**Kick-off: cargo drone for hire**

A rental firm that serves mast crews and hut builders wants a quadcopter drone with a closed payload box. Its customers now carry tools and parts uphill on foot. Many of them fly it for a day, load it carelessly and set it down hard. We plan 100 a year.

**What it has to do**
- Carry 30 kg in at least 50 litres. Their tool case, 290 x 260 x 190 mm, goes in from the side while the aircraft stands on the ground.
- Weigh 45 kg ready to fly without cargo.
- Fly 20 minutes with full load, keeping 20% of the charge, in wind up to 12 m/s.
- Take off from a 3 m square.
- Run on 52 V nominal, to suit the firm's chargers.
- Show the pilot a live picture ahead and straight down, by day and night.

**What it has to bear**
- A 100 mm drop at full load, on wet rock or gravel, with 60 mm of clearance under the box.
- Rain in flight.
- One blown fuse or one dead low-voltage supply, without the motors stopping.

**Transport and turnaround**
- One person with hand keys breaks it down for the van. The body must then fit a bay 1,800 x 1,000 x 900 mm.
- Batteries are changed in the field within ten minutes, with no loose screws to lose in the grass.

**Cost and shop**
Build cost is to stay under €25,000 with batteries, and tooling under €15,000 in all. We are a small sheet-metal and machining shop. We can neither lay up nor cut carbon composite.

The designer's answer:

## What 30 kg in a 3 m square asks

The shop can't work composite, so the frame is aluminium. My mass estimate is then 51.7 kg without cargo, over the 45 kg asked. I size everything for 81.7 kg at take-off: 81.7 × 9.81 / 4 = 200 N per rotor in hover. The other load cases are full thrust (368 N per rotor), wind across the rotors, and a hard landing.

| Choice | Taken | Alternative | Why it loses |
|---|---|---|---|
| Rotor | 1,120 mm | 762 mm | Hover power rises by 1,120/762 = 1.47; 27 minutes become 18 |
| Frame | H: one cross tube, four booms | X: four arms from the body | Each arm puts 368 N × 0.8 m = 290 N m into thin decks; a through tube balances left against right |
| Cargo | Between the legs, door sill 128 mm up | Above the decks | With the batteries below, its floor lies over 300 mm up: 60 clearance + 176 battery + 73 decks |
| Breakdown | Booms unbolt | Booms fold inward | A boom with its motor is 699 mm long; the body is 580 mm away |

The X frame would pack narrower, but the bay has room for the H.

## One tube carries the lift

The cross tube is 48 x 1.8 mm. Its worst section is at the clamp pins, 565 mm from the motor line: 2 × 368 N × 565 mm / 2,400 mm³ = 173 MPa, against about 500 MPa yield for 7075-T6. The booms, 50 x 1.2 mm, see 368 N × 581 mm / 1,890 mm³ = 113 MPa at their root bolts. Both figures are net of the holes. Fatigue at the hole edges remains to be tested.

Each boom ends in a flanged coupling with a 44 mm pilot and four M6 screws. A dowel, always outboard, lets a boom fit only a corner of its own hand. As the boom goes on, pilot, dowel, connector shroud and pins engage 12, 11, 10 and 8 mm from home, so the pins meet already aligned.

## Rotors and camera: torque asked and given

- **Rotors.** Hover takes 9.6 N m at 2,390 rpm; the direct-drive motor is rated 12.7. Full thrust takes 17.7 of its 17.9 N m peak. Thrust is 4 × 368 / 801 = 1.84 times the loaded weight.
- **Rotor bearings.** At 15 m/s I allow a tilting moment of 35 N m. Two 6002 bearings, 37 mm between centres, take it as 950 N each, and one also takes the 368 N of thrust. The static rating is about 2.8 kN.
- **Motor seat.** The pod's roof is only 1.5 mm thick, so 2 mm ribs join the motor's bosses to the side walls and boom flange.
- **Blade pivots.** A blade pulls 5.7 kN. An 8 mm shoulder screw in double shear bears 5,700 / (2 × 50) = 57 MPa.
- **Camera pan and tilt.** Each motor gives 0.1 N m. The camera, 80 g about 21 mm ahead of the tilt axis, asks 0.017 N m; the ball's face and windows add less than that.

## Landing on rock

A foot stands 230 mm outside the box. The 18 x 1.5 mm leg, hardened to about 1,250 MPa yield, bears 1,250 × 296 mm³ = 370 N m, or 1,600 N at the foot. That is eight times the standing load. The bearer joining two legs sees a longer lever, 279 mm to the hanger. With the leg's wall it would yield first, at 1,330 N; with a 2 mm wall it also reaches 1,600 N.

## A hold for careless loading

The floor is smooth 0.8 mm sheet, with five square-tube battens underneath, where no case catches on them. A strap holds the load at mid-length. The door and a bonded pan form a closed box 12 mm deep, which resists twist. A ramp lifts the spring bolt as the door is pushed shut.

## Pieces, materials, processes

At 100 a year and €15,000 of tooling, injection-moulded shells are out.

| Pieces | Material | Process and what it asks |
|---|---|---|
| Cross tube, booms | 7075-T6 tube | Sawn, drilled; 0.4 mm bond gap on the diameter, since the tube is used as drawn |
| Decks, box walls, door | 7075-T6 sheet | Laser cut; kept flat |
| Side webs, box floor and roof | 5052-H32 sheet | Laser cut, bent; 1 mm inside radius |
| T-fittings, pods, lids, leg brackets | 6061-T6 | Milled; inside corners rounded for the cutter |
| Boom couplings | 7075-T6 | Turned, milled |
| Motor shafts | 42CrMo4 | Turned, ground |
| Legs, bearers | 42CrMo4 tube | Sawn, legs bent, hardened |
| Corner rails | 6063-T6 angle | Sawn, drilled |
| Nose, tail, belly, hatch sides | ABS | Vacuum formed; tail and belly sides lean 3° |
| Hatch roof | ABS | Bent hot |
| Snout, camera housing, small fittings | PA12 | Powder printed; no tool |
| Feet | Foam | Moulded over a printed plug |

Bought: motor sets, blades, bearings, controllers, batteries, contactor, connectors, radios, sensors, camera, gimbal motors, hinges and fasteners.

## Supply and leads

Three 14-cell packs of 40 Ah give 51.8 V. Hover draws about 215 A, so 120 Ah × 0.8 / 215 A = 27 minutes. If one pack's fuse blows, the other two carry about 108 A each, and the voltage sags further. Their connectors are rated 150 A, like their fuses: 110 A ones would need smaller openings in the upper deck, but the fuses wouldn't protect them.

Two separately fused supplies from the packs each feed one input of the flight controller and one enable of the contactor. Either keeps the motors running. Both also feed the command radio, each by its own fuse and diode; on one supply alone it would fall silent with that supply.

Several sockets on the power board have the same pin count, and swapped throttle leads would tip the aircraft at take-off. Each is therefore keyed to its own lead.

Motor leads run inside cross tube, T-fitting and boom, where customers can't snag them. The flight controller and its tray, 0.12 kg, stand on four 0.3 N/mm mounts: √(1,200 / 0.12) / 2π = 16 Hz, half the slowest rotor speed in flight.

## Assembly and service

1. Build the lower deck with webs, contactor and busbars; set the cross tube in its clamps.
2. Draw the leads through the tube, bond on the T-fittings, fit the upper deck and bolt the clamps through both decks.
3. Bolt couplings to T-fittings and pods while a straight driver reaches them, then bond in the booms on a fixture that holds the motor upright.
4. Fit belly, tail, and the nose with its camera.
5. Rivet the box round its leg frames and pin it to four hangers.
6. Fit packs and hatch, then propellers.

For the van, each arm comes off with four M6 screws and one M4. For a battery change, ten captive quarter-turn studs free the hatch. The packs lie beneath under two straps, with a plug each.

## Check against the brief

| Target | Verdict |
|---|---|
| 30 kg, 50 litres, tool case | Volume and case met: 63 litres; 295 x 213 mm clear at the open door, 320 mm deep. 30 kg: thrust calculated at 1.84 times the loaded weight, to be measured on a stand |
| 45 kg without cargo | Missed: about 51.7 kg, the price of aluminium |
| 20 minutes loaded | 27 calculated; to be tested |
| 12 m/s wind | To be tested |
| 3 m square | Met: 2.62 x 2.57 m over the discs |
| 52 V | Met: 14 × 3.7 = 51.8 V |
| Picture ahead and down, day and night | Met: tilt -90° to +30°, daylight and thermal cameras |
| 100 mm drop | To be tested; estimate on slippery rock 300 N m in a leg that yields at 370, and 375 in a bearer that yields at 450; gravel holds the feet and loads them otherwise. The estimate shares the drop evenly among four feet; uneven rock can put most of it on two, which must be worked out and may ask for stronger legs. So must the floor battens, on which 30 kg then weighs 1,300 / 200 = 6.5 times as much |
| 60 mm clearance | 76 mm under the battens before legs and feet give; at full load to be tested |
| Rain | To be tested; gasketed hatch, drained pods |
| One fuse or low-voltage supply lost | Low-voltage supply: met. Pack fuse: to be tested, since the voltage sags further on two packs; their connectors then carry 108 of 150 A in hover. Full thrust could draw 590 / 2 = 295 A through each 150 A fuse and blow those too, so the flight controller must limit thrust on two packs; that isn't in the model yet |
| Van bay, hand keys | Met: about 1,570 x 880 x 810 mm |
| Battery change | No loose screws: met; ten minutes: to be tested |
| €25,000 build, €15,000 tooling | Not costed, and both sums are needed before release; served by aluminium frame, formed shells, printed fittings and bought motor sets |

Weak spots still open:
- Full thrust draws about 590 A, or 197 A per 150 A fuse, so it is for seconds only; the flight controller must be set to end it before a fuse does.
- The bonded camera gimbal is replaced whole; the buyer has to say whether that suits a hire fleet.
- The printed discs in the feet are near their strength in the hardest landing; they must become thicker than 4 mm.

## 82 kg that one dead motor can drop

Neither of these changes is in the model that follows. Both hold up its release, and the last needs the buyer's answer too.
- Losing one motor, its connector or the single contactor still brings the aircraft down. A parachute with its own sensor and battery must stop the other rotors, which would cut its lines, and catch the aircraft; its weight and lowest opening height have to be worked out, and even with it nobody may stand underneath at any height.
- The aircraft is 6.7 kg too heavy. Packs of 30 Ah must save about 3 × 6.9 / 4 = 5.2 kg, and still give 90 Ah × 0.8 / 215 A = 20 minutes, to be tested with the parachute aboard; will the buyer accept the other 1.5 kg and the parachute?

design.py (build123d, millimetres) builds the pieces and their assembly, and ends with product, the parts list, where each made piece names the folder of its shop programs. Its other words: bodies: what moves as one, the first standing still; joins: how the copies of a body hold; joints: a tree, each at 0 in the pose drawn; after: joints that move first; holds_by: the pair that keeps a setting, or hand, or load; stops: copies that meet at the end of a range; springs: their two ends; cables: drawn only; order: each copy with the way it comes from, and how far; show: about six seconds of the product at work; carries: the load of its use; yearly: how many are made in a year; spec: the ratings, loads, sizes and flows of such a product; drives: what moves each axis; tools: tool points with their payload; balances: it walks, flies, swims or balances. Part 1 of 6:

FILE: design.py
"""Heavy-lift H-frame cargo quadcopter with 30 kg in its box. The nose points to -y."""

import math
from functools import cache

from build123d import *


UP = (Align.CENTER, Align.CENTER, Align.MIN)
DOWN = (Align.CENTER, Align.CENTER, Align.MAX)
SIDES = (-1, 1)
PX, NX, PY, NY, PZ, NZ = (1, 0, 0), (-1, 0, 0), (0, 1, 0), (0, -1, 0), (0, 0, 1), (0, 0, -1)

# Threads and fasteners
PITCH = {2.5: 0.45, 3: 0.5, 4: 0.7, 5: 0.8, 6: 1, 8: 1.25, 12: 1, 16: 1}
CLEAR = {2.5: 2.9, 3: 3.4, 4: 4.5, 5: 5.5, 6: 6.6, 8: 9}
INSERT_L = {3: 5, 4: 8}
CLINCH_HOLE, BAR_NUT_HOLE, STANDOFF_HOLE, PANEL_HOLE = 5.4, 6.4, 4.2, 16.2
RIVET_HOLE = 4.2  # ISO 15977; a drill is run through the clamped sheets before riveting
BOND = 0.1  # on the diameter of a bonded seat
TUBE_BOND = 0.4  # the same on drawn tube, which is bonded as bought
END_GAP = 1  # a sawn tube stops this short of its seat's floor, so that its bolt holes alone place it
LEAD_IN = 0.5
EDGE_BREAK = 0.3  # on the open cut edges of what is too large to tumble; cut by the programs and not drawn
SCORE = 0.3  # depth of a seam that is only scored

# Frame
MOTOR_X, MOTOR_Y, TUBE_Z = 750, 725, 468
TUBE_D, TUBE_WALL = 48, 1.8
BOOM_D, BOOM_WALL = 50, 1.2
WAY_D, WAY_X = 25, (42, 80)  # cable ways into the cross tube; those out of it are slots, open to its ends
WAY_STRIP = 0.7  # thickness of the nylon strip that lines each way
PIN_HOLE, BOLT_HOLE, TEE_SINK = 6.4, 5.3, 3.55  # ISO 273, fine
TUBE_COLLAR = (54, 4)
SLEEVE_D, SLEEVE_COLLAR_D, SLEEVE_COLLAR_L = 51, 62, 25
SLEEVE_RECESS_D, SLEEVE_RECESS = 57, (70, 87)
CLAMP_X, CLAMP_L, CLAMP_BLOCK_L, CLAMP_H, CLAMP_GAP = 133, 66, 26, 35, 1
CLAMP_BLOCK_W, CLAMP_RING_W, CLAMP_RING_R = 72, 64, 25
CLAMP_BOLTS = [(x, s * 31) for x in (6.5, 19.5) for s in SIDES]
CLAMP_POCKET, CLAMP_RELIEF_D, CLAMP_RELIEF = (20, 50, 6), 58, (27, 46)
CLAMP_PIN_X = 52
TEE_W, TEE_L, TEE_H, TEE_WALL, TEE_TOP, TEE_END, TEE_R = 66, 200, 78, 1.6, 2, 9, 5
TEE_SEAT_IN, TEE_SEAT_OUT, TEE_SEAT_Y, TEE_STOP, TEE_PIN_X, TEE_RELIEF, TEE_BLEND = -18, 26, 28, 31, -25.5, 12, 3
TEE_SCREWS = [(s * 25, t * 95) for s in SIDES for t in SIDES]
LIGHT_Y, LIGHT_SLOT, LIGHT_SCREWS = -67, (10, 38), [(-52, -20), (-52, 20)]
TRAY_H, TRAY_WALL, AERIAL_Y, AERIAL_D, AERIAL_L = 12, 1.6, -82, 17, 236
AERIAL_PAD_L, AERIAL_PAD_T = 40, 5
FLANGE_W, FLANGE_T, FLANGE_R, FLANGE_PITCH, PILOT_D, PILOT_L = 66, 5, 8, 50, 44, 12
FLANGE_HOLES = [(s * FLANGE_PITCH / 2, t * FLANGE_PITCH / 2) for s in SIDES for t in SIDES]
DOWEL_D, DOWEL_L, DOWEL_UP, DOWEL_OUT, DOWEL_HOLE = 4, 16, 12, 28, 4.1  # always outboard, so that a boom fits no corner of the other hand
# The connector at a boom's root, from the flange's face. As a boom goes on, its pilot enters 12 from home, the dowel 11, the plug's shroud 10 and the pins 8
MATE_SIZE, MATE_TURN, MATE_WALL, MATE_LIP, MATE_PIN = (26, 14), 24, 1.3, 1.5, (5, 8)  # turned clear of the catch's screw
MATE_MOUTH, MATE_FLOOR, MATE_PLUG_BACK, MATE_SOCKET_BACK = -14.5, -4.3, 3, -24
FLOAT_PITCH, FLOAT_D, FLOAT_L, FLOAT_PLAY, FLOAT_HEAD, FLOAT_SINK = 60, 4, 6, 1, (7, 3), 3.3  # the socket floats by FLOAT_PLAY each way
HOLDER_T, HOLDER_RIM, HOLDER_KEY = 6, 1, (5, 3)
COUPLING_L, COUPLING_D, COUPLING_BORE = 90, 53, 41
BAND_D, BAND_L, BAND_AF, BAND_Z = 59, 16, 56, 44
CATCH_W, CATCH_T, CATCH_SCREW, CATCH_BORE = 20, 5, 4.5, 9.5
TIP_LUG_Z, TIP_LUG_TOP = (22, 76), 34

# Pod
POD_R, POD_SIDE, POD_END, POD_END_W, POD_TOP, POD_BOTTOM = 71, 85, 125, 76, 41, -47
POD_WALL, POD_ROOF, POD_END_T, POD_CORNER, POD_EDGE, POD_SEAM = 1.5, 1.5, 9, 14, 3, (34, 0.8)
POD_SCREWS, POD_POST = [(0, -66), (-66, 55), (66, 55)], (4, 10.5)  # radii of a post and of its blend
POD_POST_H, POD_SKIRT_T = 12, 3  # the posts end where the end wall thickens
POD_RIB_H, POD_RIB_T, POD_RIB_END_X, POD_BOSS_D, POD_BAY_R, POD_BLEND = 22, 2, 45, 11, 8.25, 2  # the ribs under the motor
POD_WAIST_T, POD_WAIST_H, POD_UNDERCUT_R = 4, 32, 17.25  # the end wall is thin between its rows of threads
POD_LAMP_ANGLE, POD_LAMP_Z, POD_LAMP_D = 40, -10, 20
POD_VENT_AT, POD_EARTH_Y = (5, -15), 119
LID_H, LID_INSET, LID_FLOOR, LID_RIM, LID_CHAMFER = 7, 0.5, 1.2, 2.5, 1.5
ESC_SIZE, ESC_Y, ESC_PAD = (56, 112, 24), 10, 0.5
LID_SEAT_W, LID_SEAT_T, LID_SEAT_Y, LID_RIB_T = ESC_SIZE[0] + 1, 1.9, (-47, 104), 1.5  # the controller's seat and its two ribs
ESC_SCREWS = [(s * 23, ESC_Y + t * 50) for s in SIDES for t in SIDES]
PHASE_Y, PHASE_HOLE, PHASE_BORE, LID_DRAIN = -35, 18, 14, (20, -54)
BOOM_L = MOTOR_Y - POD_END - TEE_L / 2 - 2 * (FLANGE_T + END_GAP)

# Motor; heights from the pod's top
BELL_D, BELL_TOP, BELL_RIM_Z, BELL_DISC, BELL_SPIGOT, BELL_INSIDE, BELL_EDGE = 148, 63, 54, 2, 4, 141, 1.5
BELL_BOSS_D, BELL_BOSS_TOP, BELL_NOSE_D, BELL_VENTS, BELL_VENT_R, BELL_VENT = 52, 75, 20, 6, 46, (16, 32)
RING_Z, RING_BORE, RING_SKIRT, MAGNETS, MAGNET_T, MAGNET_W, AIR_GAP = 20, 144, 1, 42, 3, 8, 0.5
STACK_Z, STACK_H, STACK_BORE, STACK_YOKE, TEETH, TOOTH_W, COIL_END = 27, 20, 93, 2.5, 36, 4.2, 6
NECK_D, NECK_WALL, NECK_VENT_D, NECK_VENT_Z, BASE_BOSS_D, BASE_TOP, BASE_RIB = 96, 1.8, 8, 11, 38, 52, 2
BASE_POST_H, BASE_PILOT_L = 21, 3
NECK_VENT_ANGLES = [a + s * 18 for a in range(0, 360, 90) for s in SIDES]
MOTOR_PCD, HUB_PCD = 64, 37
BELL_POCKET = (12, 11)  # between the hub's threads, from below
SHAFT_D, SHAFT_PRESS, SHAFT_HEAD_D, SHAFT_HEAD_H, SHAFT_BORE, SHAFT_BORE_L = 15, 0.03, 24, 4, 10, 50  # H7/s6 in the bell
BEARING_D, BEARING_W, BEARING_Z, BEARING_SHOULDER = 32, 9, (4, 41), 28  # 6002
CLIP_T, CLIP_GROOVE_D, CLIP_GROOVE_W = 1.2, 33.7, 1.3  # DIN 472 for a 32 bore
SPACER_L = BEARING_Z[1] - BEARING_Z[0] - BEARING_W
SHAFT_END = BEARING_Z[0] + 0.5
INNER_SPACER_D, RETAINER_T, SPACER_EDGE = 19, 3, 0.3

# Propeller; heights from the hub's underside
ROTOR_R, PIVOT_X, HUB_W, HUB_ARM, HUB_BLOCK_L, HUB_BLOCK_R, HUB_PLATE = 560, 50, 42, 5, 44, 4, 5
ROOT_R, ROOT_T, ROOT_L, WASHER_T, WASHER_D = 21, 12, 31, 1, 36
PIVOT_D, PIVOT_L, PIVOT_HEAD, BUSH_D, BUSH_SEAT, HUB_BORE = 8, 25, (13, 2), 10, 10.04, 22
HUB_H = HUB_ARM + ROOT_T + 2 * WASHER_T
# from the pivot, leading edge, trailing edge, thickness, pitch angle (a 44 x 15 propeller)
BLADE_ROWS = [(24, 18, -18, 10, 0), (34, 19, -19, 10, 0), (50, 22, -27, 9, 7), (75, 27, -47, 7.5, 14), (110, 32, -63, 6, 16.5), (160, 34, -68, 5, 15),
              (220, 33, -62, 4.2, 12.5), (290, 29, -52, 3.5, 10.5), (360, 25, -44, 3, 9), (430, 19, -37, 2.5, 7.5), (480, 14, -32, 2.1, 6.5),
              (500, 9, -30, 2, 6), (ROTOR_R - PIVOT_X, 0, -26, 2, 6)]
# x side, y side, hand (1 clockwise from above), angle of the blades
ROTORS = [(-1, -1, -1, 88), (1, -1, 1, 117), (1, 1, -1, 74), (-1, 1, 1, 9)]

# Chassis
DECK_T, DECK_FRONT, DECK_REAR, DECK_EAR = 1.5, -340, 358, (158, 40)
LOWER_DECK_W, UPPER_DECK_W = (130, 132), (134, 138)  # from the middle, at the nose and along the sides
LOWER_Z, UPPER_Z = TUBE_Z - CLAMP_H - DECK_T, TUBE_Z + CLAMP_H
WEB_X, WEB_T, WEB_FLANGE, WEB_Y, WEB_WAY, WEB_WINDOW = 130, 1, 17, (-322, 356), 50, 48
WEB_WINDOWS, WEB_FIX_X = [*(s * (70 + 60 * k) for s in SIDES for k in range(4)), 310], 121
WEB_FIX_Y = [s * (40 + 58 * k) for s in SIDES for k in range(5)]
STANDOFF_D, STANDOFF_EDGE = 8, 0.4
TRAY_POSTS = [(s * 100, t * 124) for s in SIDES for t in SIDES]
DECK_POSTS = [(s * 92, y) for s in SIDES for y in (-310, 342)]
PACK_SIZE, PACK_LINER, PACK_NEST_H, PACK_PAD, PACK_TRAY_T, PACK_TRAY_H = (227, 96, 176), 3, 15, 6, 1, 24
PACK_PITCH, PACK_WINDOW = PACK_SIZE[1] + PACK_LINER, 170
PACK_HALF = PACK_PITCH + PACK_SIZE[1] / 2
STRAP_X, STRAP_Y, STRAP_W, STRAP_T = 78, 160, 25, 1.5
LOOP_PITCH, LOOP_T, LOOP_BAR, LOOP_BAR_Z = 42, 1.5, (6, 2), 3
SOCKET_X, SOCKET_Y, SOCKET_SIZE, SOCKET_SCREW_Y, SOCKET_POLE = (-18, 18, 54), 200, (30, 16), 13, 7
SOCKET_PIN, SOCKET_WELL, SOCKET_CAP = (8, 7), 11.4, 3.5  # a pin's metal ends 5 down its own well, under an insulating cap
FUSE_Y, FUSE_PITCH, FUSE_POST, FUSE_COVER, FUSE_BARB = -30, 30, (10, 8, 7.5), (48, 18, 17.5), (8, 0.5, 1.5)  # on each pack's top
BAR_T, BAR_W, POLE_PAD, POST_H, POST_THREAD, BAR_SLEEVE = 4, 16, 22, 16, 5.5, (80, 1)
MINUS_Y, MINUS_MOTOR_X, MINUS_PACK_X, MINUS_BOARD_X = 92, (36, 72), (-14, 0, 14), (-25, 25)
PLUS_Y, PLUS_MOTOR_X, CONTACTOR_X, CONTACTOR_Y, CONTACTOR_PITCH, CONTACTOR_SIZE = 145, (50, 88), -72, 250, 88, (60, 110, 30)
PACK_BAR_Y = CONTACTOR_Y + CONTACTOR_PITCH / 2
PLUS_PACK_X, PLUS_BOARD_X = [x - SOCKET_POLE for x in SOCKET_X], (-6, 68)
CONTACTOR_SCREWS = [(CONTACTOR_X + s * 22, CONTACTOR_Y + t * 44) for s in SIDES for t in SIDES]
PILOT_Y, PILOT_MOUNTS = -225, [(s * 42, t * 34) for s in SIDES for t in SIDES]
POWER_BOARD, POWER_BOARD_Y, POWER_BOARD_HOLES = (170, 90), 309, [(s * 80, t * 40) for s in SIDES for t in SIDES]
POWER_PLUGS = {"controller -1+1": (-68, -38), "contactor A": (-56, -38), "controller -1-1": (-44, -38), "cargo light": (-33, -38), "inlet A": (-23, -38), "contactor B": (-13, -38),
               "pack 1": (-3, -38), "pack 2": (7, -38), "pack 3": (17, -38), "inlet B": (29, -38), "position light +1": (40, -38), "controller +1-1": (52, -38), "controller +1+1": (64, -38),
               "radio -1": (-68, -26), "position light -1": (-56, -26), "radio +1": (64, -25), "pilot A": (-76, -8), "pilot data": (-76, 8), "pilot B": (76, -8), "pilot telemetry": (76, 8),
               "gimbal": (76, 24), "receiver": (-64, 38), "arming switch": (-36, 38), "roof lamp": (-20, 38)}
GROMMETS = [(-62, 228), (90, 236), (0, -296), (-6, 238)]
CLIP_X, CLIP_Y, CLIP_AXES = 130, (-140, 0, 140), (4, 9, 14)
BOARD_T, BOARD_LIFT, MOUNT_H, MOUNT_WAIST = 1.6, 6.5, 15, 9

# Canopy and belly
SILL_Z, ROOF_Z, BODY_W, NOSE_W, BODY_R = 512, 733, 168, 141, 14
SKIN, SEAM = 1.5, 0.6
DRAFT = 3  # of the tail and the belly's sides
NOSE_Y, CREASE_Y, TAIL_Y, BROW_Z = -367, -244, 378, 676
LAP, LAND, BOW_T, BOW_FOOT, LUG_X, LUG_SIZE = 20, 6, 1.2, 496, 100, (30, 44)
GASKET_W, GASKET_T, GASKET_SQUEEZE = 6, 3, 1  # on each bow's inner edge; the bow outside it is a gutter
HATCH_OUT, HATCH_SKIRT, HATCH_TAB = GASKET_T - GASKET_SQUEEZE - BOND, 3, 2.6  # it lies on the gaskets, clear of nose and tail, and laps over the belly
STUD_Y, STUD_HEAD, STUD_SIZE, STUD_HOLE, RECEPTACLE_HOLE, RECEPTACLE_BORE = 8, 13, (4.4, 14), 7.5, 8, 5.4  # a stud finds its receptacle 2 off its place
RECEPTACLE_L, RECEPTACLE_END = 11.5, 0.8  # its length behind the bow, and its closed end
HATCH_Y, HATCH_SEAM_Z, HATCH_SCREW_Z, SILL_SCREW_Z = (CREASE_Y + LAND, 262), 696, (522, 680), 503
NOSE_PLATE_W, NOSE_PLATE_TOP = 230, 578
RIB_W, RIB_WALL, HATCH_RIB_L, HATCH_RIB_Y = 12, 1, 300, 83  # square tube
HATCH_RIVET_Y = [sum(HATCH_Y) / 2 + 134 * k for k in (-1.5, -0.5, 0.5, 1.5)]
LOUVRES, LOUVRE_Z, LOUVRE_PITCH, LOUVRE_W, LOUVRE_DEPTH, LOUVRE_END, LOUVRE_FLANK = 8, 532, 21, 15, 3.5, 22, 40  # closed ribs
SIDE_SHEET, SIDE_T = 1.5, 1.35
SIGHT_AT, SIGHT_SIZE = (4, 200), (12, 70)
WINDOW_SIZE, WINDOW_Z, WINDOW_R = (94, 60), 627, 2.5
FACE_SCREWS = [(s * x, z) for s in SIDES for x, z in ((120, 629), (101, 608), (78, 586))]
SPACER_M4 = (8, 4, 20)  # threaded round spacer
RADAR_SIZE, RADAR_SCREWS, RADAR_BACK = (76, 46, 14), [(s * 30, t * 16) for s in SIDES for t in SIDES], SKIN + SPACER_M4[2]
GNSS_AT, GNSS_BOSS, SWITCH_AT, SWITCH_BOSS, PLINTH_TOP, ROOF_LAMP_AT = (-85, 322), (58, 12), (-30, 294), (30, 4), 3, (14, 319)
PLINTH_BED, LAMP_SEAL, SEAL_SQUEEZE = 0.21, 1.2, 0.2  # adhesive and rubber take up the formed sheet's uneven thickness
BELLY_Z, BELLY_INSET, BELLY_R, BELLY_BAND, BELLY_KNEE, BELLY_RAKE = LOWER_Z - SPACER_M4[2] - SKIN, 4, 10, 17, 470, 15
BELLY_SCREWS = [(s * x, t * y) for s in SIDES for t in SIDES for x, y in ((105, 175), (40, 322))]
LIGHT_WAY, LIGHT_WAY_D, HANGER_WAY_H = (-140, -14), 9, 8
VENT_HOLE, BAND_VENT, TUB_VENT, CHIN_VENT = 6, (-123, 503), (-173, 482), (-361, 419)
CHIN_X, CHIN_Y, CHIN_Z, CHIN_RIM = (-80, 6), (-372, -330), (398, 456), 4.5
CHIN_DRAIN, CHIN_DRAIN_D = (-40, -364), 6  # at the front of its floor, the body's lowest place in cruise
SERVICE_AT, CHIN_LAMP_AT, DATA_AT, DATA_SIZE, RANGER_AT = (-52, 415), (-38, 441), (-41, 481), (30, 15), (-16, -354)
RADIO_Y, RADIO_Z, RADIO_COVER, RADIO_SIZE, RADIO_WAY = 192, 464, (50, 204, 48), (36, 120, 42), 84
RADIO_SCREWS = [(s * 12, t * 50) for s in SIDES for t in SIDES]
SNOUT_L, SNOUT_W, SNOUT_H, SNOUT_R, SNOUT_BACK, SNOUT_RIM = 128, (71, 63), (60, 52), 8, 3, 4
SNOUT_SCREWS = [(s * 44, z) for s in SIDES for z in (14, 46)]
SNOUT_FLOOR_SCREWS = [(s * x, y) for s in SIDES for x, y in ((62, -9), (55, -120))]
SNOUT_WAY = (38, 16)  # height and diameter

# Gimbal; from the ball's centre
BALL_AT, BALL_R, BALL_HALF, BALL_RIM, BALL_SPLIT, BALL_FACE = (0, -440, 442), 55, 40, 42, -26, -48
FACE_SIZE, EYE_SIZE, EYE_Z = (52, 76), (38, 22), 20
EAR_X, EAR_R, EAR_HOLLOW, CAP_D, YOKE_Z, YOKE_W, YOKE_WAY = (41, 55), (41, 25), 38, 44, (58, 67), 30, (5, 9)
SERVO_D, SERVO_H, SERVO_BASE, SERVO_BORE, SERVO_FIX, SERVO_OUT = 40, 18, 6, 10, 28, 22  # bore and yoke pass a 7-pin JST SH plug
PAN_END, PAN_STOP_R, PAN_LUG_L, PAN_LUG_H = 165, 24, 6, 16
TILT_BEARING, PIN_BORE, PIN_HEAD = (15, 24, 5), 11, (21, 1.5)  # 6802
CAMERA_EAR_X, CAMERA_EAR_Y = 22, -33
CAMERA_BACK, SENSOR_SIZE, SENSOR_SCREWS = -6, (16, 26, 2.5), [(0, s * 9) for s in SIDES]
GIMBAL_MOUNTS = [(s * 41, t * 30) for s in SIDES for t in SIDES]
GIMBAL_BOARD, GIMBAL_BOARD_HOLES = (62, 76), [(s * 26, t * 33) for s in SIDES for t in SIDES]
GIMBAL_PLUGS = {"supply": (0, 32), "pan": (0, 16), "tilt": (-24, 0), "camera": (24, 0.5), "sensor": (-23, -11)}
GIMBAL_PLATE_Z = BALL_AT[2] + YOKE_Z[1] + SERVO_H

# Cargo box and legs; from the middle of the box's underside
BOX_AT, BOX_W, BOX_L, BOX_H = (0, 17, 88), 170, 335, 284
RAIL, RAIL_T, FLOOR_T, WALL_T, BOX_BEND, BOX_ROOF_FLANGE, WALL_Z = 30, 1, 0.8, 0.6, 1, 20, (2.5, 282)
WALL_X, WALL_Y = BOX_W - RAIL_T, BOX_L - RAIL_T
FLOOR_X, FLOOR_Y = WALL_X + FLOOR_T, WALL_Y + FLOOR_T
RAIL_RIVET, RAIL_RIVET_Z = 17, [38 + 39 * k for k in range(6)]
FLOOR_RIVET_Z, FLOOR_RIVET_X, FLOOR_RIVET_Y = 15, (-81, 0, 81), (-292, -255, -180, -100, -45, 140, 210, 275)
BATTEN_Y, BATTEN_HALF, BATTEN_MITRE, BATTEN_RIVET_X = [145 * k for k in range(-2, 3)], 166, 55, 156
ROOF_RIVET_Z, ROOF_RIVET_Y = BOX_H - 11, (-260, -130, 0, 130, 260)
DOOR_Y, DOOR_Z, DOOR_LAP, DOOR_T, DOOR_SEAM = (-17, 303), (32, 262), 7, 1, (143, 189)
LINING_AT, LINING_HALF, LINING_DEPTH, LINING_LIP, LINING_T, LINING_BEND = (148, 147), (126, 96), 12, 10, 0.4, 0.5
SILL_L, SILL_RISE, TRIM_W, TRIM_T = 330, 1, 6, 1.2  # they cover the cut edges of the doorway
DOOR_BAR_Y, DOOR_BAR_Z, DOOR_BAR, DOOR_PULL = (15, 280), 255, (10, 5), (10, 24, 13)
PLUG_HOLE, DOOR_PLUGS, WALL_PLUGS = 8, [(45, 102), (168, 186), (262, 106)], [(-183, 176), (-125, 129), (-49, 136)]
ROOF_BLOCKS, ROOF_BLOCK, ROOF_STUDS = [(-155, -120), (-155, 72)], (24, 36, 8), [(-158, -34), (158, -224)]
HINGE_Y, HINGE_Z, HINGE_L, HINGE_LEAF, HINGE_T, HINGE_PIN, HINGE_SCREWS = 304, (60, 209), 50, 23, 5, 6, (15, 15)
BOLT_Y, BOLT_OFF, BOLT_D, BOLT_Z, BOLT_TRAVEL, KNOB_Z = -3, 8, 9, (10, 137), 16, 122
GUIDE_Z, GUIDE_H, GUIDE_SCREW_Y, GUIDE_BEVEL, BOLT_SPRING_L = (44, 112), (22, 66), 11, 5, 37
HOUSING_BORE_L = BOLT_Z[1] + BOLT_SPRING_L - GUIDE_Z[1]
KEEPER_Y, KEEPER_Z, KEEPER_SCREW_Y = (-22, 108), (-2, 20), (20, 92)
RAMP_X, RAMP_W, RAMP_ANGLE, RAMP_RISE = -14.5, 20, 30, 11
GRAB_Y, GRAB_Z = (-240, -50), 48
BOX_GROMMET, BOX_GROMMET_SIZE, BOX_PLUG, CARGO_LIGHT, LIGHT_PLATE = (-285, 200), (11, 8), (-83, 236), (-239, 144), 68
LEG_D, LEG_WALL, BEARER_WALL, LEG_Y, LEG_Z, LEG_ANGLE, LEG_BEND, LEG_COLLAR = 18, 1.5, 2, 319, 270, 49, 40, (26, 3)
LEG_SLEEVE_D, LEG_SLEEVE = 20.4, (20, 105)  # down the slant from the shoulder
FOOT_X, FOOT_D, FOOT_H, FOOT_SOLE, KNEE_Z = 400, 68, 90, 26, 118
PLUG_DISC, PLUG_T, PLUG_STEM = 48, 4, 12
BRACKET_X, BRACKET_W, HANGER_X, HANGER_PIN_Z, HANGER_PIN, EYE_T, EYE_R = (82, WALL_X - WALL_T), 24, WEB_FIX_X, 393, 8, 10, 10
LEG_START, LEG_BOLT_X, BEARER_BOLT_X = HANGER_X + 0.5, HANGER_X + 16, HANGER_X - 16  # the bolts lie where the tubes bend least
LEG_PIN, LEG_PIN_L, BRACKET_PAD = 6, 30, (16, 16.2)  # plain shank in both shear planes: 260 N m, or 720 N at the foot, without the bond
STAY_T, STAY_TIP, STAY_BLEND, EYE_BUSH, FORK_PLAY = 4, 7, 6, 14, 1.2
HANGER_W, HANGER_L, HANGER_SCREW_Y, HANGER_TOP, FORK_DEPTH = 20, 34, 11, LOWER_Z - HANGER_PIN_Z, 13
LEG_TOP_Z, LEG_END_Z = BOX_AT[2] + LEG_Z, FOOT_SOLE + PLUG_T
SHOULDER_X = FOOT_X - (LEG_TOP_Z - KNEE_Z) / math.tan(math.radians(LEG_ANGLE))
HANGERS = [(s * HANGER_X, BOX_AT[1] + t * LEG_Y) for t in SIDES for s in SIDES]


def facing(at, axis, x=None):
    """A place whose z points along axis."""
    return Location(Plane(at, x_dir=x or (PY if abs(axis[0]) > 0.9 else PX), z_dir=axis))


def ring_of(pcd, count=4, start=45):
    return [(pcd / 2 * math.cos(a), pcd / 2 * math.sin(a)) for a in (math.radians(start + 360 * k / count) for k in range(count))]


def level(points, z, axis=PZ):
    return [facing((x, y, z), axis) for x, y in points]


def drill(places, d, depth):
    with Locations(*places):
        Cylinder(d / 2, depth, align=DOWN, mode=Mode.SUBTRACT)


def tap(places, m, depth):
    """A blind thread, drilled three pitches deeper."""
    drill(places, m - PITCH[m], depth + 3 * PITCH[m])
    drill(places, m, depth)


def sink(places, d, size=LEAD_IN):
    """The lead-in or countersink at the mouth of a hole."""
    with Locations(*places):
        Cone(d / 2, d / 2 + size, size, align=DOWN, mode=Mode.SUBTRACT)


def rod(places, d, height):
    with Locations(*places):
        Cylinder(d / 2, height, align=UP)


def insert_holes(places, m, depth=None):
    """For heat-set inserts, with room for the screw's tip."""
    drill(places, m + 1, depth or INSERT_L[m] + 1.5)


def block(xs, ys, zs, mode=Mode.ADD):
    with Locations((sum(xs) / 2, sum(ys) / 2, sum(zs) / 2)):
        Box(abs(xs[1] - xs[0]), abs(ys[1] - ys[0]), abs(zs[1] - zs[0]), mode=mode)


def outline(points, radius=0):
    with BuildSketch() as shape:
        with BuildLine():
            Polyline(*points, close=True)
        make_face()
        if radius:
            fillet(shape.vertices(), radius)
    return shape.sketch


def both_sides(half):
    """A closed outline from its right half."""
    return [*half, *((-x, y) for x, y in reversed(half))]


def turned(profile):
    """Revolves (radius, z) points about z."""
    revolve(Plane.XZ * outline(profile), Axis.Z)


def bush_of(outer, bore, length, edge=0.0):
    with BuildPart() as bush:
        Cylinder(outer / 2, length, align=UP)
        Cylinder(bore / 2, length, align=UP, mode=Mode.SUBTRACT)
        if edge:
            chamfer(bush.edges().filter_by(GeomType.CIRCLE).group_by(SortBy.RADIUS)[-1], edge)
    return bush.part


def tray_of(half_x, half_y, t, r, height, side_span, end_span):
    """A sheet with four flanges bent up; half_x and half_y are inside sizes."""
    with BuildPart() as tray:
        Box(2 * (half_x - r), 2 * (half_y - r), t, align=UP)
        for plane, half, span in ((Plane.XZ, half_x, side_span), (Plane.YZ, half_y, end_span)):
            with BuildSketch(plane):
                with Locations((half - r, r + t)):
                    Circle(r + t)
                    Circle(r, mode=Mode.SUBTRACT)
                    Rectangle(r + t, r + t, align=(Align.MIN, Align.MAX), mode=Mode.INTERSECT)
                with Locations((half, r + t)):
                    Rectangle(t, height - r - t, align=(Align.MIN, Align.MIN))
                mirror(about=Plane.YZ)
            extrude(amount=span, both=True)
    return tray.part


# ---------------------------------------------------------------- frame

TUBE_HALF = MOTOR_X + TEE_STOP - END_GAP
TUBE_PINS = [s * x for s in SIDES for x in (CLAMP_X + CLAMP_PIN_X, MOTOR_X + TEE_PIN_X)]
TUBE_WAYS = [s * x for s in SIDES for x in WAY_X]


def tube_slots():
    """Leads that hang out of the tube's ends drop into them as a T-fitting slides on."""
    with BuildSketch(Plane.XZ) as slots:
        with Locations(*[(s * TUBE_HALF, 0) for s in SIDES]):
            SlotCenterToCenter(2 * (TUBE_HALF - MOTOR_X), WAY_D)
    return slots.sketch


@cache
def make_cross_tube():
    with BuildPart() as tube:
        with BuildSketch(Plane.YZ):
            Circle(TUBE_D / 2)
            Circle(TUBE_D / 2 - TUBE_WALL, mode=Mode.SUBTRACT)
        extrude(amount=TUBE_HALF, both=True)
        drill([Pos(x, 0, TUBE_D / 2) for x in TUBE_PINS], PIN_HOLE, TUBE_D)
        drill([facing((x, TUBE_D / 2, 0), PY) for x in TUBE_WAYS], WAY_D, TUBE_D / 2)
        extrude(tube_slots(), TUBE_D, both=True, mode=Mode.SUBTRACT)
    return tube.part


def strip_of(run):
    """Lines a way in the cross tube, flush with its outside. In a slot it runs on along +x."""
    with BuildPart() as strip:
        with BuildSketch(Plane.YZ.offset(-WAY_D)):
            Circle((TUBE_D - BOND) / 2)
            Circle(TUBE_D / 2 - TUBE_WALL - 1, mode=Mode.SUBTRACT)
        extrude(amount=WAY_D + (run or WAY_D))
        with BuildSketch(Plane.XZ):
            for d, mode in ((WAY_D - BOND, Mode.ADD), (WAY_D - BOND - 2 * WAY_STRIP, Mode.SUBTRACT)):
                with Locations((run, 0)):
                    SlotCenterToCenter(2 * run, d, mode=mode) if run else Circle(d / 2, mode=mode)
        extrude(amount=-TUBE_D, mode=Mode.INTERSECT)
    return strip.part


@cache
def make_way_strip():
    return strip_of(0)


@cache
def make_slot_strip():
    return strip_of(TEE_SEAT_OUT - 1)


@cache
def make_tube_collar():
    """Covers the bond line where the cross tube enters a T-fitting."""
    return bush_of(TUBE_COLLAR[0], TUBE_D + TUBE_BOND, TUBE_COLLAR[1], SPACER_EDGE)


@cache
def make_root_sleeve():
    bore, end = (TUBE_D + TUBE_BOND) / 2, CLAMP_L + SLEEVE_COLLAR_L
    with BuildPart() as sleeve:
        turned([(bore, 0), (SLEEVE_D / 2 - LEAD_IN, 0), (SLEEVE_D / 2, LEAD_IN), (SLEEVE_D / 2, CLAMP_L), (SLEEVE_COLLAR_D / 2, CLAMP_L),
                (SLEEVE_COLLAR_D / 2, end - 2), (SLEEVE_COLLAR_D / 2 - 2, end), (bore + LEAD_IN, end), (bore, end - LEAD_IN)])
        drill([Pos(0, 0, SLEEVE_RECESS[1])], SLEEVE_RECESS_D, SLEEVE_RECESS[1] - SLEEVE_RECESS[0])
        drill([facing((SLEEVE_D / 2, 0, CLAMP_PIN_X), PX)], PIN_HOLE, SLEEVE_D)
    return sleeve.part


def clamp_pocket():
    with BuildSketch() as pocket:
        with Locations((CLAMP_BLOCK_L / 2, 0)):
            RectangleRounded(*CLAMP_POCKET[:2], 5.5)
    return pocket.sketch


@cache
def make_body_clamp():
    """Half a split clamp. Its block lies between the decks, its ring outside the belly."""
    with BuildPart() as clamp:
        with BuildSketch(Plane.YZ):
            RectangleRounded(CLAMP_RING_W, 2 * CLAMP_H, CLAMP_RING_R)
        extrude(amount=CLAMP_L)
        block((0, CLAMP_BLOCK_L), (-CLAMP_BLOCK_W / 2, CLAMP_BLOCK_W / 2), (0, CLAMP_H))
        drill([facing((CLAMP_L, 0, 0), PX)], SLEEVE_D, CLAMP_L)
        drill([facing((CLAMP_RELIEF[1], 0, 0), PX)], CLAMP_RELIEF_D, CLAMP_RELIEF[1] - CLAMP_RELIEF[0])
        split(bisect_by=Plane.XY.offset(CLAMP_GAP / 2))
        extrude(Pos(0, 0, CLAMP_H) * clamp_pocket(), CLAMP_POCKET[2], dir=NZ, mode=Mode.SUBTRACT)
        drill(level(CLAMP_BOLTS, CLAMP_H), CLEAR[5], CLAMP_H)
        drill(level([(CLAMP_PIN_X, 0)], CLAMP_H), PIN_HOLE, CLAMP_H)
    return clamp.part


def flange_seat(face, wall, dowel):
    """Pilot bore, four threads and the dowel's hole for a boom coupling."""
    drill([face], PILOT_D, wall + 1)
    sink([face], PILOT_D)
    drill([face * Pos(x, y) for x, y in FLANGE_HOLES], 6, wall + 4)
    drill([facing(dowel, tuple(face.z_axis.direction))], DOWEL_HOLE, DOWEL_L - FLANGE_T + 1)


FLOAT_SCREWS = ring_of(FLOAT_PITCH, 2, MATE_TURN)


def float_seats(s):
    """On an end face of the T-fitting, for the two screws on which a socket floats."""
    return [facing((0, s * TEE_L / 2, 0), (0, s, 0), PZ) * Pos(x, y) for x, y in FLOAT_SCREWS]


TEE_ROOM = TEE_W / 2 - TEE_WALL


def tee_hollow(seats=True):
    """With the cross tube's two seats, or below them, with only a post for its pin."""
    end = TEE_L / 2 - TEE_END
    inboard = [(-TEE_ROOM, TEE_SEAT_Y + 6), (TEE_SEAT_IN, TEE_SEAT_Y)] if seats else [(-TEE_ROOM, 15), (TEE_SEAT_IN, 8)]
    outboard = [(TEE_SEAT_OUT, TEE_SEAT_Y), (TEE_ROOM, TEE_SEAT_Y + 6)] * seats
    half = [*reversed(inboard), (-TEE_ROOM, end), (TEE_ROOM, end), *reversed(outboard)]
    return outline([*half, *((x, -y) for x, y in reversed(half))], 8.5)


@cache
def make_t_fitting():
    """Open below; +x is outboard."""
    x, y, z = TEE_W / 2, TEE_L / 2, TEE_H / 2
    with BuildPart() as tee:
        Box(TEE_W, TEE_L, TEE_H)
        fillet(tee.edges().filter_by(Axis.Y).group_by(Axis.Z)[-1], TEE_R)
        with BuildPart(mode=Mode.SUBTRACT) as hollow:
            extrude(Pos(0, 0, -z) * tee_hollow(), TEE_H - TEE_TOP, dir=PZ)
            fillet(hollow.edges().group_by(Axis.Z)[-1], TEE_BLEND)
        extrude(Pos(0, 0, -z) * tee_hollow(seats=False), TEE_RELIEF, dir=PZ, mode=Mode.SUBTRACT)
        extrude(Plane.XZ * outline([(-SCORE, z), (0, z - SCORE), (SCORE, z)]), y, both=True, mode=Mode.SUBTRACT)
        drill([facing((-x, 0, 0), NX)], TUBE_D + TUBE_BOND, x + TEE_STOP)
        sink([facing((-x, 0, 0), NX)], TUBE_D + TUBE_BOND)
        for s in SIDES:
            flange_seat(facing((0, s * y, 0), (0, s, 0)), TEE_END, (DOWEL_OUT, s * y, DOWEL_UP))
            drill(float_seats(s), FLOAT_D + 2 * FLOAT_PLAY, TEE_END)
            drill(float_seats(s), FLOAT_HEAD[0] + 2 * FLOAT_PLAY + 0.5, FLOAT_SINK)
        tap(level([(0, s * (y - CATCH_SCREW)) for s in SIDES], z), 4, 10)
        drill(level([(TEE_PIN_X, 0)], z), PIN_HOLE, z)
        sink(level([(TEE_PIN_X, 0)], z), PIN_HOLE, TEE_SINK)
        drill(level([(TEE_PIN_X, 0)], 0), 6, z)
        tap(level(TEE_SCREWS, -z, NZ), 3, 7)
        with BuildSketch(Plane.YZ.offset(x)):
            with Locations((LIGHT_Y, 0)):
                SlotOverall(LIGHT_SLOT[1], LIGHT_SLOT[0], rotation=90)
            with Locations(*LIGHT_SCREWS):
                Circle(CLEAR[3] / 2)
        extrude(amount=-TEE_WALL - 1, mode=Mode.SUBTRACT)
    return tee.part


@cache
def make_aerial_tray():
    with BuildPart() as tray:
        with BuildSketch():
            RectangleRounded(TEE_W, TEE_L, 3)
        extrude(amount=TRAY_H)
        chamfer(tray.edges().group_by(Axis.Z)[0], 1.5)
        with BuildSketch(Plane.XY.offset(TRAY_WALL)):
            RectangleRounded(TEE_W - 2 * TRAY_WALL, TEE_L - 2 * TRAY_WALL, 2)
        extrude(amount=TRAY_H, mode=Mode.SUBTRACT)
        rod(level(TEE_SCREWS, TRAY_WALL), 10, TRAY_H - TRAY_WALL)
        block((1 - TEE_W / 2, TEE_W / 2 - 1), (1.5 - TEE_L / 2, AERIAL_PAD_L - TEE_L / 2), (TRAY_WALL, AERIAL_PAD_T))
        drill(level(TEE_SCREWS, TRAY_H), CLEAR[3], TRAY_H)
        drill(level(TEE_SCREWS, 0, NZ), 6.2, 5)
        drill(level([(0, AERIAL_Y)], AERIAL_PAD_T), 8.4, AERIAL_PAD_T)
    return tray.part


BOOM_HOLES = [facing((BOOM_D / 2, 0, z), PX) for z in (BAND_Z - FLANGE_T - END_GAP, BOOM_L - BAND_Z + FLANGE_T + END_GAP)]


@cache
def make_boom():
    with BuildPart() as boom:
        add(bush_of(BOOM_D, BOOM_D - 2 * BOOM_WALL, BOOM_L))
        drill(BOOM_HOLES, BOLT_HOLE, BOOM_D)
    return boom.part


def coupling_profile(flange_r):
    pilot, barrel, band, bore = PILOT_D / 2 - 0.025, COUPLING_D / 2, BAND_D / 2, (BOOM_D + TUBE_BOND) / 2
    near, far = BAND_Z - BAND_L / 2, BAND_Z + BAND_L / 2
    outside = [(pilot - LEAD_IN, -PILOT_L), (pilot, LEAD_IN - PILOT_L), (pilot, 0), (flange_r, 0), (flange_r, FLANGE_T), (barrel, FLANGE_T), (barrel, near - 3 * (band - barrel)),
               (band, near), (band, far), (barrel, far + band - barrel), (barrel, COUPLING_L - LEAD_IN), (barrel - LEAD_IN, COUPLING_L)]
    return outside, [(bore + LEAD_IN, COUPLING_L), (bore, COUPLING_L - LEAD_IN), (bore, FLANGE_T), (COUPLING_BORE / 2, FLANGE_T), (COUPLING_BORE / 2, -PILOT_L)]


DOWEL_SEATS = [(DOWEL_UP, s * DOWEL_OUT) for s in SIDES]


@cache
def make_boom_coupling():
    """Bolted to T-fitting or pod; the boom half is then bonded in, and the band keeps the cross bolt from crushing it.
    One of its two seats takes the dowel, and the notch in its pilot the key of the plug's holder."""
    with BuildPart() as coupling:
        turned(sum(coupling_profile(FLANGE_W), []))
        with BuildSketch():
            RectangleRounded(FLANGE_W, FLANGE_W, FLANGE_R)
        extrude(amount=COUPLING_L, both=True, mode=Mode.INTERSECT)
        for s in SIDES:
            block((s * BAND_AF / 2, s * BAND_D), (-BAND_D, BAND_D), (FLANGE_T, COUPLING_L), Mode.SUBTRACT)
        drill(level(FLANGE_HOLES, FLANGE_T), CLEAR[6], FLANGE_T)
        drill(level(DOWEL_SEATS, FLANGE_T), DOWEL_D, FLANGE_T)
        drill([facing((BAND_D / 2, 0, BAND_Z), PX)], BOLT_HOLE, BAND_D)
        block((0, PILOT_D), (-HOLDER_KEY[0] / 2, HOLDER_KEY[0] / 2), (-PILOT_L, HOLDER_KEY[1] - PILOT_L), Mode.SUBTRACT)
    return coupling.part


@cache
def make_connector_holder():
    """Carries the boom's plug on the coupling's axis. Its rim lies on the pilot's end, at z = 0, and its key in the pilot's notch."""
    r, rim, key = (COUPLING_BORE - TUBE_BOND) / 2, PILOT_D / 2 - LEAD_IN, (HOLDER_KEY[0] - 2 * BOND) / 2
    with BuildPart() as holder:
        turned([(0, -HOLDER_RIM), (rim, -HOLDER_RIM), (rim, 0), (r, 0), (r, HOLDER_T - LEAD_IN), (r - LEAD_IN, HOLDER_T), (0, HOLDER_T)])
        block((r - 1, rim - 0.2), (-key, key), (0, HOLDER_KEY[1] - LEAD_IN))
        with BuildSketch(Plane.XY.offset(-HOLDER_RIM).rotated((0, 0, MATE_TURN))):
            RectangleRounded(MATE_SIZE[0] + 2 * BOND, MATE_SIZE[1] + 2 * BOND, 3)
            with Locations(*[(0, s * 13.5) for s in SIDES]):
                SlotOverall(18, 6)  # vents the boom
        extrude(amount=HOLDER_RIM + HOLDER_T, mode=Mode.SUBTRACT)
    return holder.part


@cache
def make_boom_catch():
    """Hooks over the cross bolt's head, and keeps an unbolted boom from sliding off its pilot; the flange takes the flight loads. y runs from the T-fitting's end face."""
    top, near, far = TEE_H / 2 + CATCH_T, BAND_Z - BAND_L / 2, BAND_Z + BAND_L / 2
    side = outline([(-12, TEE_H / 2), (10, TEE_H / 2), (near, BAND_AF / 2), (far, BAND_AF / 2), (far, top - 3), (far - 3, top), (-12, top)])
    with BuildPart() as catch:
        extrude(Plane.YZ * side, CATCH_W / 2, both=True)
        drill(level([(0, -CATCH_SCREW)], top), CLEAR[4], top)
        drill(level([(0, BAND_Z)], top), CATCH_BORE, top)
    return catch.part


@cache
def make_tip_lug():
    """Bonded on the coupling at a pod, round the cross bolt's head; drawn where it lies on the coupling."""
    (near, far), foot = TIP_LUG_Z, BOOM_D / 2 - 1
    with BuildPart() as lug:
        extrude(Plane.XZ * outline([(foot, near), (TIP_LUG_TOP, near + 10), (TIP_LUG_TOP, far - 4), (foot, far)]), CATCH_W / 2, both=True)
        with BuildPart(mode=Mode.SUBTRACT):
            turned([(0, FLANGE_T), *((r + BOND, z) for r, z in coupling_profile(FLANGE_W)[0][5:]), (0, COUPLING_L)])
            block((BAND_AF / 2 + BOND, BAND_D), (-BAND_D, BAND_D), (0, COUPLING_L), Mode.SUBTRACT)
        drill([facing((TIP_LUG_TOP, 0, BAND_Z), PX)], CATCH_BORE, TIP_LUG_TOP)
    return lug.part


# ---------------------------------------------------------------- pod and motor


def pod_plan(inset, end_inset=None, corner=None):
    r, end = POD_R - inset, POD_END - (end_inset or inset)
    slope = (POD_R - POD_END_W / 2) / (POD_END - POD_SIDE)
    side = POD_SIDE - inset * math.tan(math.atan(slope) / 2)
    with BuildSketch() as plan:
        with BuildLine():
            ThreePointArc((-r, 0), (0, -r), (r, 0))
            Polyline(*both_sides([(r, 0), (r, side), (r - slope * (end - side), end)]))
        make_face()
        fillet(plan.vertices().filter_by(lambda v: v.Y > 1), corner or POD_CORNER - inset)
    return plan.sketch


def pod_room(inset, end_inset, boss_r, cutter_r):
    """The pocket of pod or lid, which leaves a post for each lid screw."""
    with BuildSketch() as room:
        add(pod_plan(inset, end_inset, POD_CORNER - POD_WALL))
        with Locations(*POD_SCREWS):
            Circle(boss_r, mode=Mode.SUBTRACT)
        fillet(room.vertices().filter_by(lambda v: any(math.dist((v.X, v.Y), p) < boss_r + 0.01 for p in POD_SCREWS) and
                                         min(edge.distance_to(v) for edge in pod_plan(inset, end_inset).edges()) < 0.01), cutter_r)
    return room.sketch

def pod_cavity():
    """Above the posts."""
    return pod_plan(POD_WALL, POD_END_T, POD_CORNER - POD_WALL)


def pod_bays(room):
    """What the ribs leave of a room. They join the motor's four bosses, and run on from them to both sides and to the boom's flange."""
    b = ring_of(MOTOR_PCD)[0][0]
    slant = Vector(POD_RIB_END_X - b, POD_END - b)
    with BuildSketch() as bays:
        add(room)
        holes(ring_of(MOTOR_PCD), POD_BOSS_D)
        for s in SIDES:
            with Locations((0, s * b)):
                Rectangle(2 * POD_R, POD_RIB_T, mode=Mode.SUBTRACT)
            with Locations((s * b, 0)):
                Rectangle(POD_RIB_T, 2 * b, mode=Mode.SUBTRACT)
            with Locations(Pos(s * b, b) * Rot(0, 0, -s * math.degrees(math.atan2(slant.X, slant.Y)))):
                Rectangle(POD_RIB_T, slant.length, align=(Align.CENTER, Align.MIN), mode=Mode.SUBTRACT)
        offset(amount=-POD_BAY_R)
        offset(amount=POD_BAY_R)
    return bays.sketch


def pod_waist():
    return pod_plan(POD_WALL, POD_WAIST_T, POD_UNDERCUT_R)


LAMP_WAY = Vector(1, 0, 0).rotate(Axis.Z, -POD_LAMP_ANGLE)
POD_LAMP_AT = facing(LAMP_WAY * POD_R + (0, 0, POD_LAMP_Z), tuple(LAMP_WAY), PZ)
POD_VENT = facing((POD_R, *POD_VENT_AT), PX)


def pod_of(hand):
    """Open below; the boom comes from +y. At 15 m/s the rotor's moment of 0 to 35 N m swings the ribs by 30 MPa each way, under half of what they bear for ever."""
    ribs_z = POD_TOP - POD_RIB_H
    with BuildPart() as pod:
        extrude(Pos(0, 0, POD_BOTTOM) * pod_plan(0), POD_TOP - POD_BOTTOM, dir=PZ)
        fillet(pod.edges().group_by(Axis.Z)[-1], POD_EDGE)
        with BuildSketch(Plane.XY.offset(POD_SEAM[0])):
            add(pod_plan(-1))
            add(pod_plan(SCORE), mode=Mode.SUBTRACT)
        extrude(amount=POD_SEAM[1], mode=Mode.SUBTRACT)
        extrude(Pos(0, 0, POD_BOTTOM) * pod_room(POD_WALL, POD_SKIRT_T, *POD_POST), POD_POST_H, dir=PZ, mode=Mode.SUBTRACT)
        extrude(Pos(0, 0, POD_BOTTOM + POD_POST_H) * pod_cavity(), ribs_z - POD_BOTTOM - POD_POST_H, dir=PZ, mode=Mode.SUBTRACT)
        extrude(pod_waist(), POD_WAIST_H / 2, both=True, mode=Mode.SUBTRACT)
        extrude(Pos(0, 0, ribs_z) * pod_bays(pod_cavity()), POD_RIB_H - POD_ROOF - POD_BLEND, dir=PZ, mode=Mode.SUBTRACT)
        with BuildPart(mode=Mode.SUBTRACT) as bays:
            extrude(Pos(0, 0, ribs_z) * pod_bays(pod_room(POD_WALL, POD_END_T, *POD_POST)), POD_RIB_H - POD_ROOF, dir=PZ)
            fillet(bays.edges().group_by(Axis.Z)[-1], POD_BLEND)
        flange_seat(facing((0, POD_END, 0), PY), POD_END_T, (hand * DOWEL_OUT, POD_END, DOWEL_UP))
        drill(level([(0, 0)], POD_TOP), BASE_BOSS_D, POD_ROOF + POD_BLEND)
        sink(level([(0, 0)], POD_TOP), BASE_BOSS_D)
        drill(level(ring_of(MOTOR_PCD), POD_TOP), CLEAR[6], POD_RIB_H)
        drill(level([(0, PHASE_Y)], POD_TOP), PHASE_HOLE, POD_ROOF + POD_BLEND)
        tap(level([(0, POD_EARTH_Y)], POD_TOP), 3, 7)
        tap(level(POD_SCREWS, POD_BOTTOM, NZ), 3, 8)
        drill([POD_LAMP_AT], POD_LAMP_D, 6)
        drill([POD_VENT], VENT_HOLE, 3)
    return pod.part


@cache
def make_pod_cw():
    return pod_of(1)


@cache
def make_pod_ccw():
    return pod_of(-1)


def lid_room():
    return pod_room(LID_RIM, POD_SKIRT_T, 4.5, 6.5)


def lid_seat(width):
    with BuildSketch() as seat:
        with Locations((0, LID_SEAT_Y[0])):
            Rectangle(width, LID_SEAT_Y[1] - LID_SEAT_Y[0], align=(Align.CENTER, Align.MIN))
    return seat.sketch


@cache
def make_pod_lid():
    """Heat sink of the motor controller, which lies on a thicker seat between two ribs.
    They stop short of the rim, so that the rain that falls through the motor runs round them to the drain."""
    with BuildPart() as lid:
        extrude(pod_plan(LID_INSET), LID_H, dir=PZ)
        chamfer(lid.edges().group_by(Axis.Z)[0], LID_CHAMFER)
        extrude(Pos(0, 0, LID_FLOOR) * lid_room(), LID_H, dir=PZ, mode=Mode.SUBTRACT)
        extrude(lid_seat(LID_SEAT_W + 2 * LID_RIB_T), LID_H, dir=PZ)
        extrude(Pos(0, 0, LID_SEAT_T) * lid_seat(LID_SEAT_W), LID_H, dir=PZ, mode=Mode.SUBTRACT)
        drill(level([*POD_SCREWS, *ESC_SCREWS, LID_DRAIN], LID_H), CLEAR[3], LID_H)
    return lid.part


def base_windows(radius, posts=True):
    with BuildSketch() as windows:
        Circle(radius)
        Circle(BASE_BOSS_D / 2, mode=Mode.SUBTRACT)
        with PolarLocations(0, 2, 45, 180):
            Rectangle(NECK_D, BASE_RIB, mode=Mode.SUBTRACT)
        if posts:
            with Locations(*ring_of(MOTOR_PCD)):
                Circle(6, mode=Mode.SUBTRACT)
        offset(amount=-5.5)
        offset(amount=5.5)
    return windows.sketch


def base_profile():
    pilot, seat, groove = BASE_BOSS_D / 2 - 0.025, (STACK_BORE - 0.05) / 2, BEARING_Z[0]
    top = STACK_Z + STACK_H
    outside = [(pilot - LEAD_IN, -BASE_PILOT_L), (pilot, LEAD_IN - BASE_PILOT_L), (pilot, 0), (NECK_D / 2, 0), (NECK_D / 2, STACK_Z), (seat, STACK_Z), (seat, top - LEAD_IN),
               (seat - LEAD_IN, top), (BASE_BOSS_D / 2 - 1, top), (BASE_BOSS_D / 2 - 1, BASE_TOP)]
    inside = [(BEARING_SHOULDER / 2, BASE_TOP), (BEARING_SHOULDER / 2, BEARING_Z[1] + BEARING_W), (BEARING_D / 2, BEARING_Z[1] + BEARING_W), (BEARING_D / 2, groove),
              (CLIP_GROOVE_D / 2, groove), (CLIP_GROOVE_D / 2, groove - CLIP_GROOVE_W), (BEARING_D / 2, groove - CLIP_GROOVE_W), (BEARING_D / 2, LEAD_IN - BASE_PILOT_L),
              (BEARING_D / 2 + LEAD_IN, -BASE_PILOT_L)]
    return outside, inside


NECK_VENTS = [Rot(0, 0, a) * facing((NECK_D / 2, 0, NECK_VENT_Z), PX) for a in NECK_VENT_ANGLES]


@cache
def make_motor_base():
    with BuildPart() as base:
        turned(sum(base_profile(), []))
        extrude(Pos(0, 0, BASE_POST_H) * base_windows(STACK_BORE / 2 - NECK_WALL, posts=False), BASE_TOP, dir=PZ, mode=Mode.SUBTRACT)
        extrude(base_windows(NECK_D / 2 - NECK_WALL), STACK_Z - 3, dir=PZ, mode=Mode.SUBTRACT)
        tap(level(ring_of(MOTOR_PCD), 0, NZ), 6, 15)
        drill(NECK_VENTS, NECK_VENT_D, 6)
    return base.part


BELL_NOSE_Z = BEARING_Z[1] + BEARING_W


def bell_vents():
    with BuildSketch() as vents:
        with PolarLocations(BELL_VENT_R, BELL_VENTS):
            SlotOverall(BELL_VENT[1], BELL_VENT[0], rotation=70)
    return vents.sketch


@cache
def make_bell():
    spigot, under, low = (RING_BORE - BOND) / 2, BELL_TOP - BELL_DISC, BELL_RIM_Z - BELL_SPIGOT
    with BuildPart() as bell:
        turned([(SHAFT_D / 2, BELL_NOSE_Z), (BELL_NOSE_D / 2, BELL_NOSE_Z), (BELL_NOSE_D / 2, under), (BELL_INSIDE / 2, under), (BELL_INSIDE / 2, low), (spigot, low),
                (spigot, BELL_RIM_Z), (BELL_D / 2, BELL_RIM_Z), (BELL_D / 2, BELL_TOP - BELL_EDGE), (BELL_D / 2 - BELL_EDGE, BELL_TOP), (BELL_BOSS_D / 2, BELL_TOP),
                (BELL_BOSS_D / 2, BELL_BOSS_TOP), (SHAFT_D / 2, BELL_BOSS_TOP)])
        sink(level([(0, 0)], BELL_BOSS_TOP), SHAFT_D)
        extrude(Pos(0, 0, under) * bell_vents(), BELL_DISC, dir=PZ, mode=Mode.SUBTRACT)
        drill(level(ring_of(HUB_PCD), BELL_BOSS_TOP), 8, BELL_BOSS_TOP - under)
        drill(level(ring_of(HUB_PCD, start=0), under, NZ), *BELL_POCKET)
    return bell.part


def shaft_profile(stock=0.0):
    seat, press, head, top = SHAFT_D / 2 + stock, (SHAFT_D + SHAFT_PRESS) / 2 + stock, SHAFT_HEAD_D / 2 - 0.025, BELL_BOSS_TOP + SHAFT_HEAD_H
    return [(seat - LEAD_IN, SHAFT_END), (seat, SHAFT_END + LEAD_IN), (seat, BELL_NOSE_Z + 1), (press, BELL_NOSE_Z + 2), (press, BELL_BOSS_TOP), (head, BELL_BOSS_TOP),
            (head, top - LEAD_IN), (head - LEAD_IN, top)]


@cache
def make_motor_shaft():
    """Its head is the propeller's pilot."""
    top = BELL_BOSS_TOP + SHAFT_HEAD_H
    with BuildPart() as shaft:
        turned([(0, SHAFT_END), *shaft_profile(), (0, top)])
        drill(level([(0, 0)], top), SHAFT_BORE, SHAFT_BORE_L)
        tap(level([(0, 0)], SHAFT_END, NZ), 6, 15)
    return shaft.part


@cache
def make_inner_spacer():
    return bush_of(INNER_SPACER_D, SHAFT_D + 0.2, SPACER_L, SPACER_EDGE)


@cache
def make_outer_spacer():
    return bush_of(BEARING_D - 0.1, BEARING_SHOULDER + 1, SPACER_L, SPACER_EDGE)


@cache
def make_shaft_retainer():
    return bush_of(INNER_SPACER_D, CLEAR[6], RETAINER_T, SPACER_EDGE)


# ---------------------------------------------------------------- propeller

PIVOTS = [(s * PIVOT_X, 0) for s in SIDES]
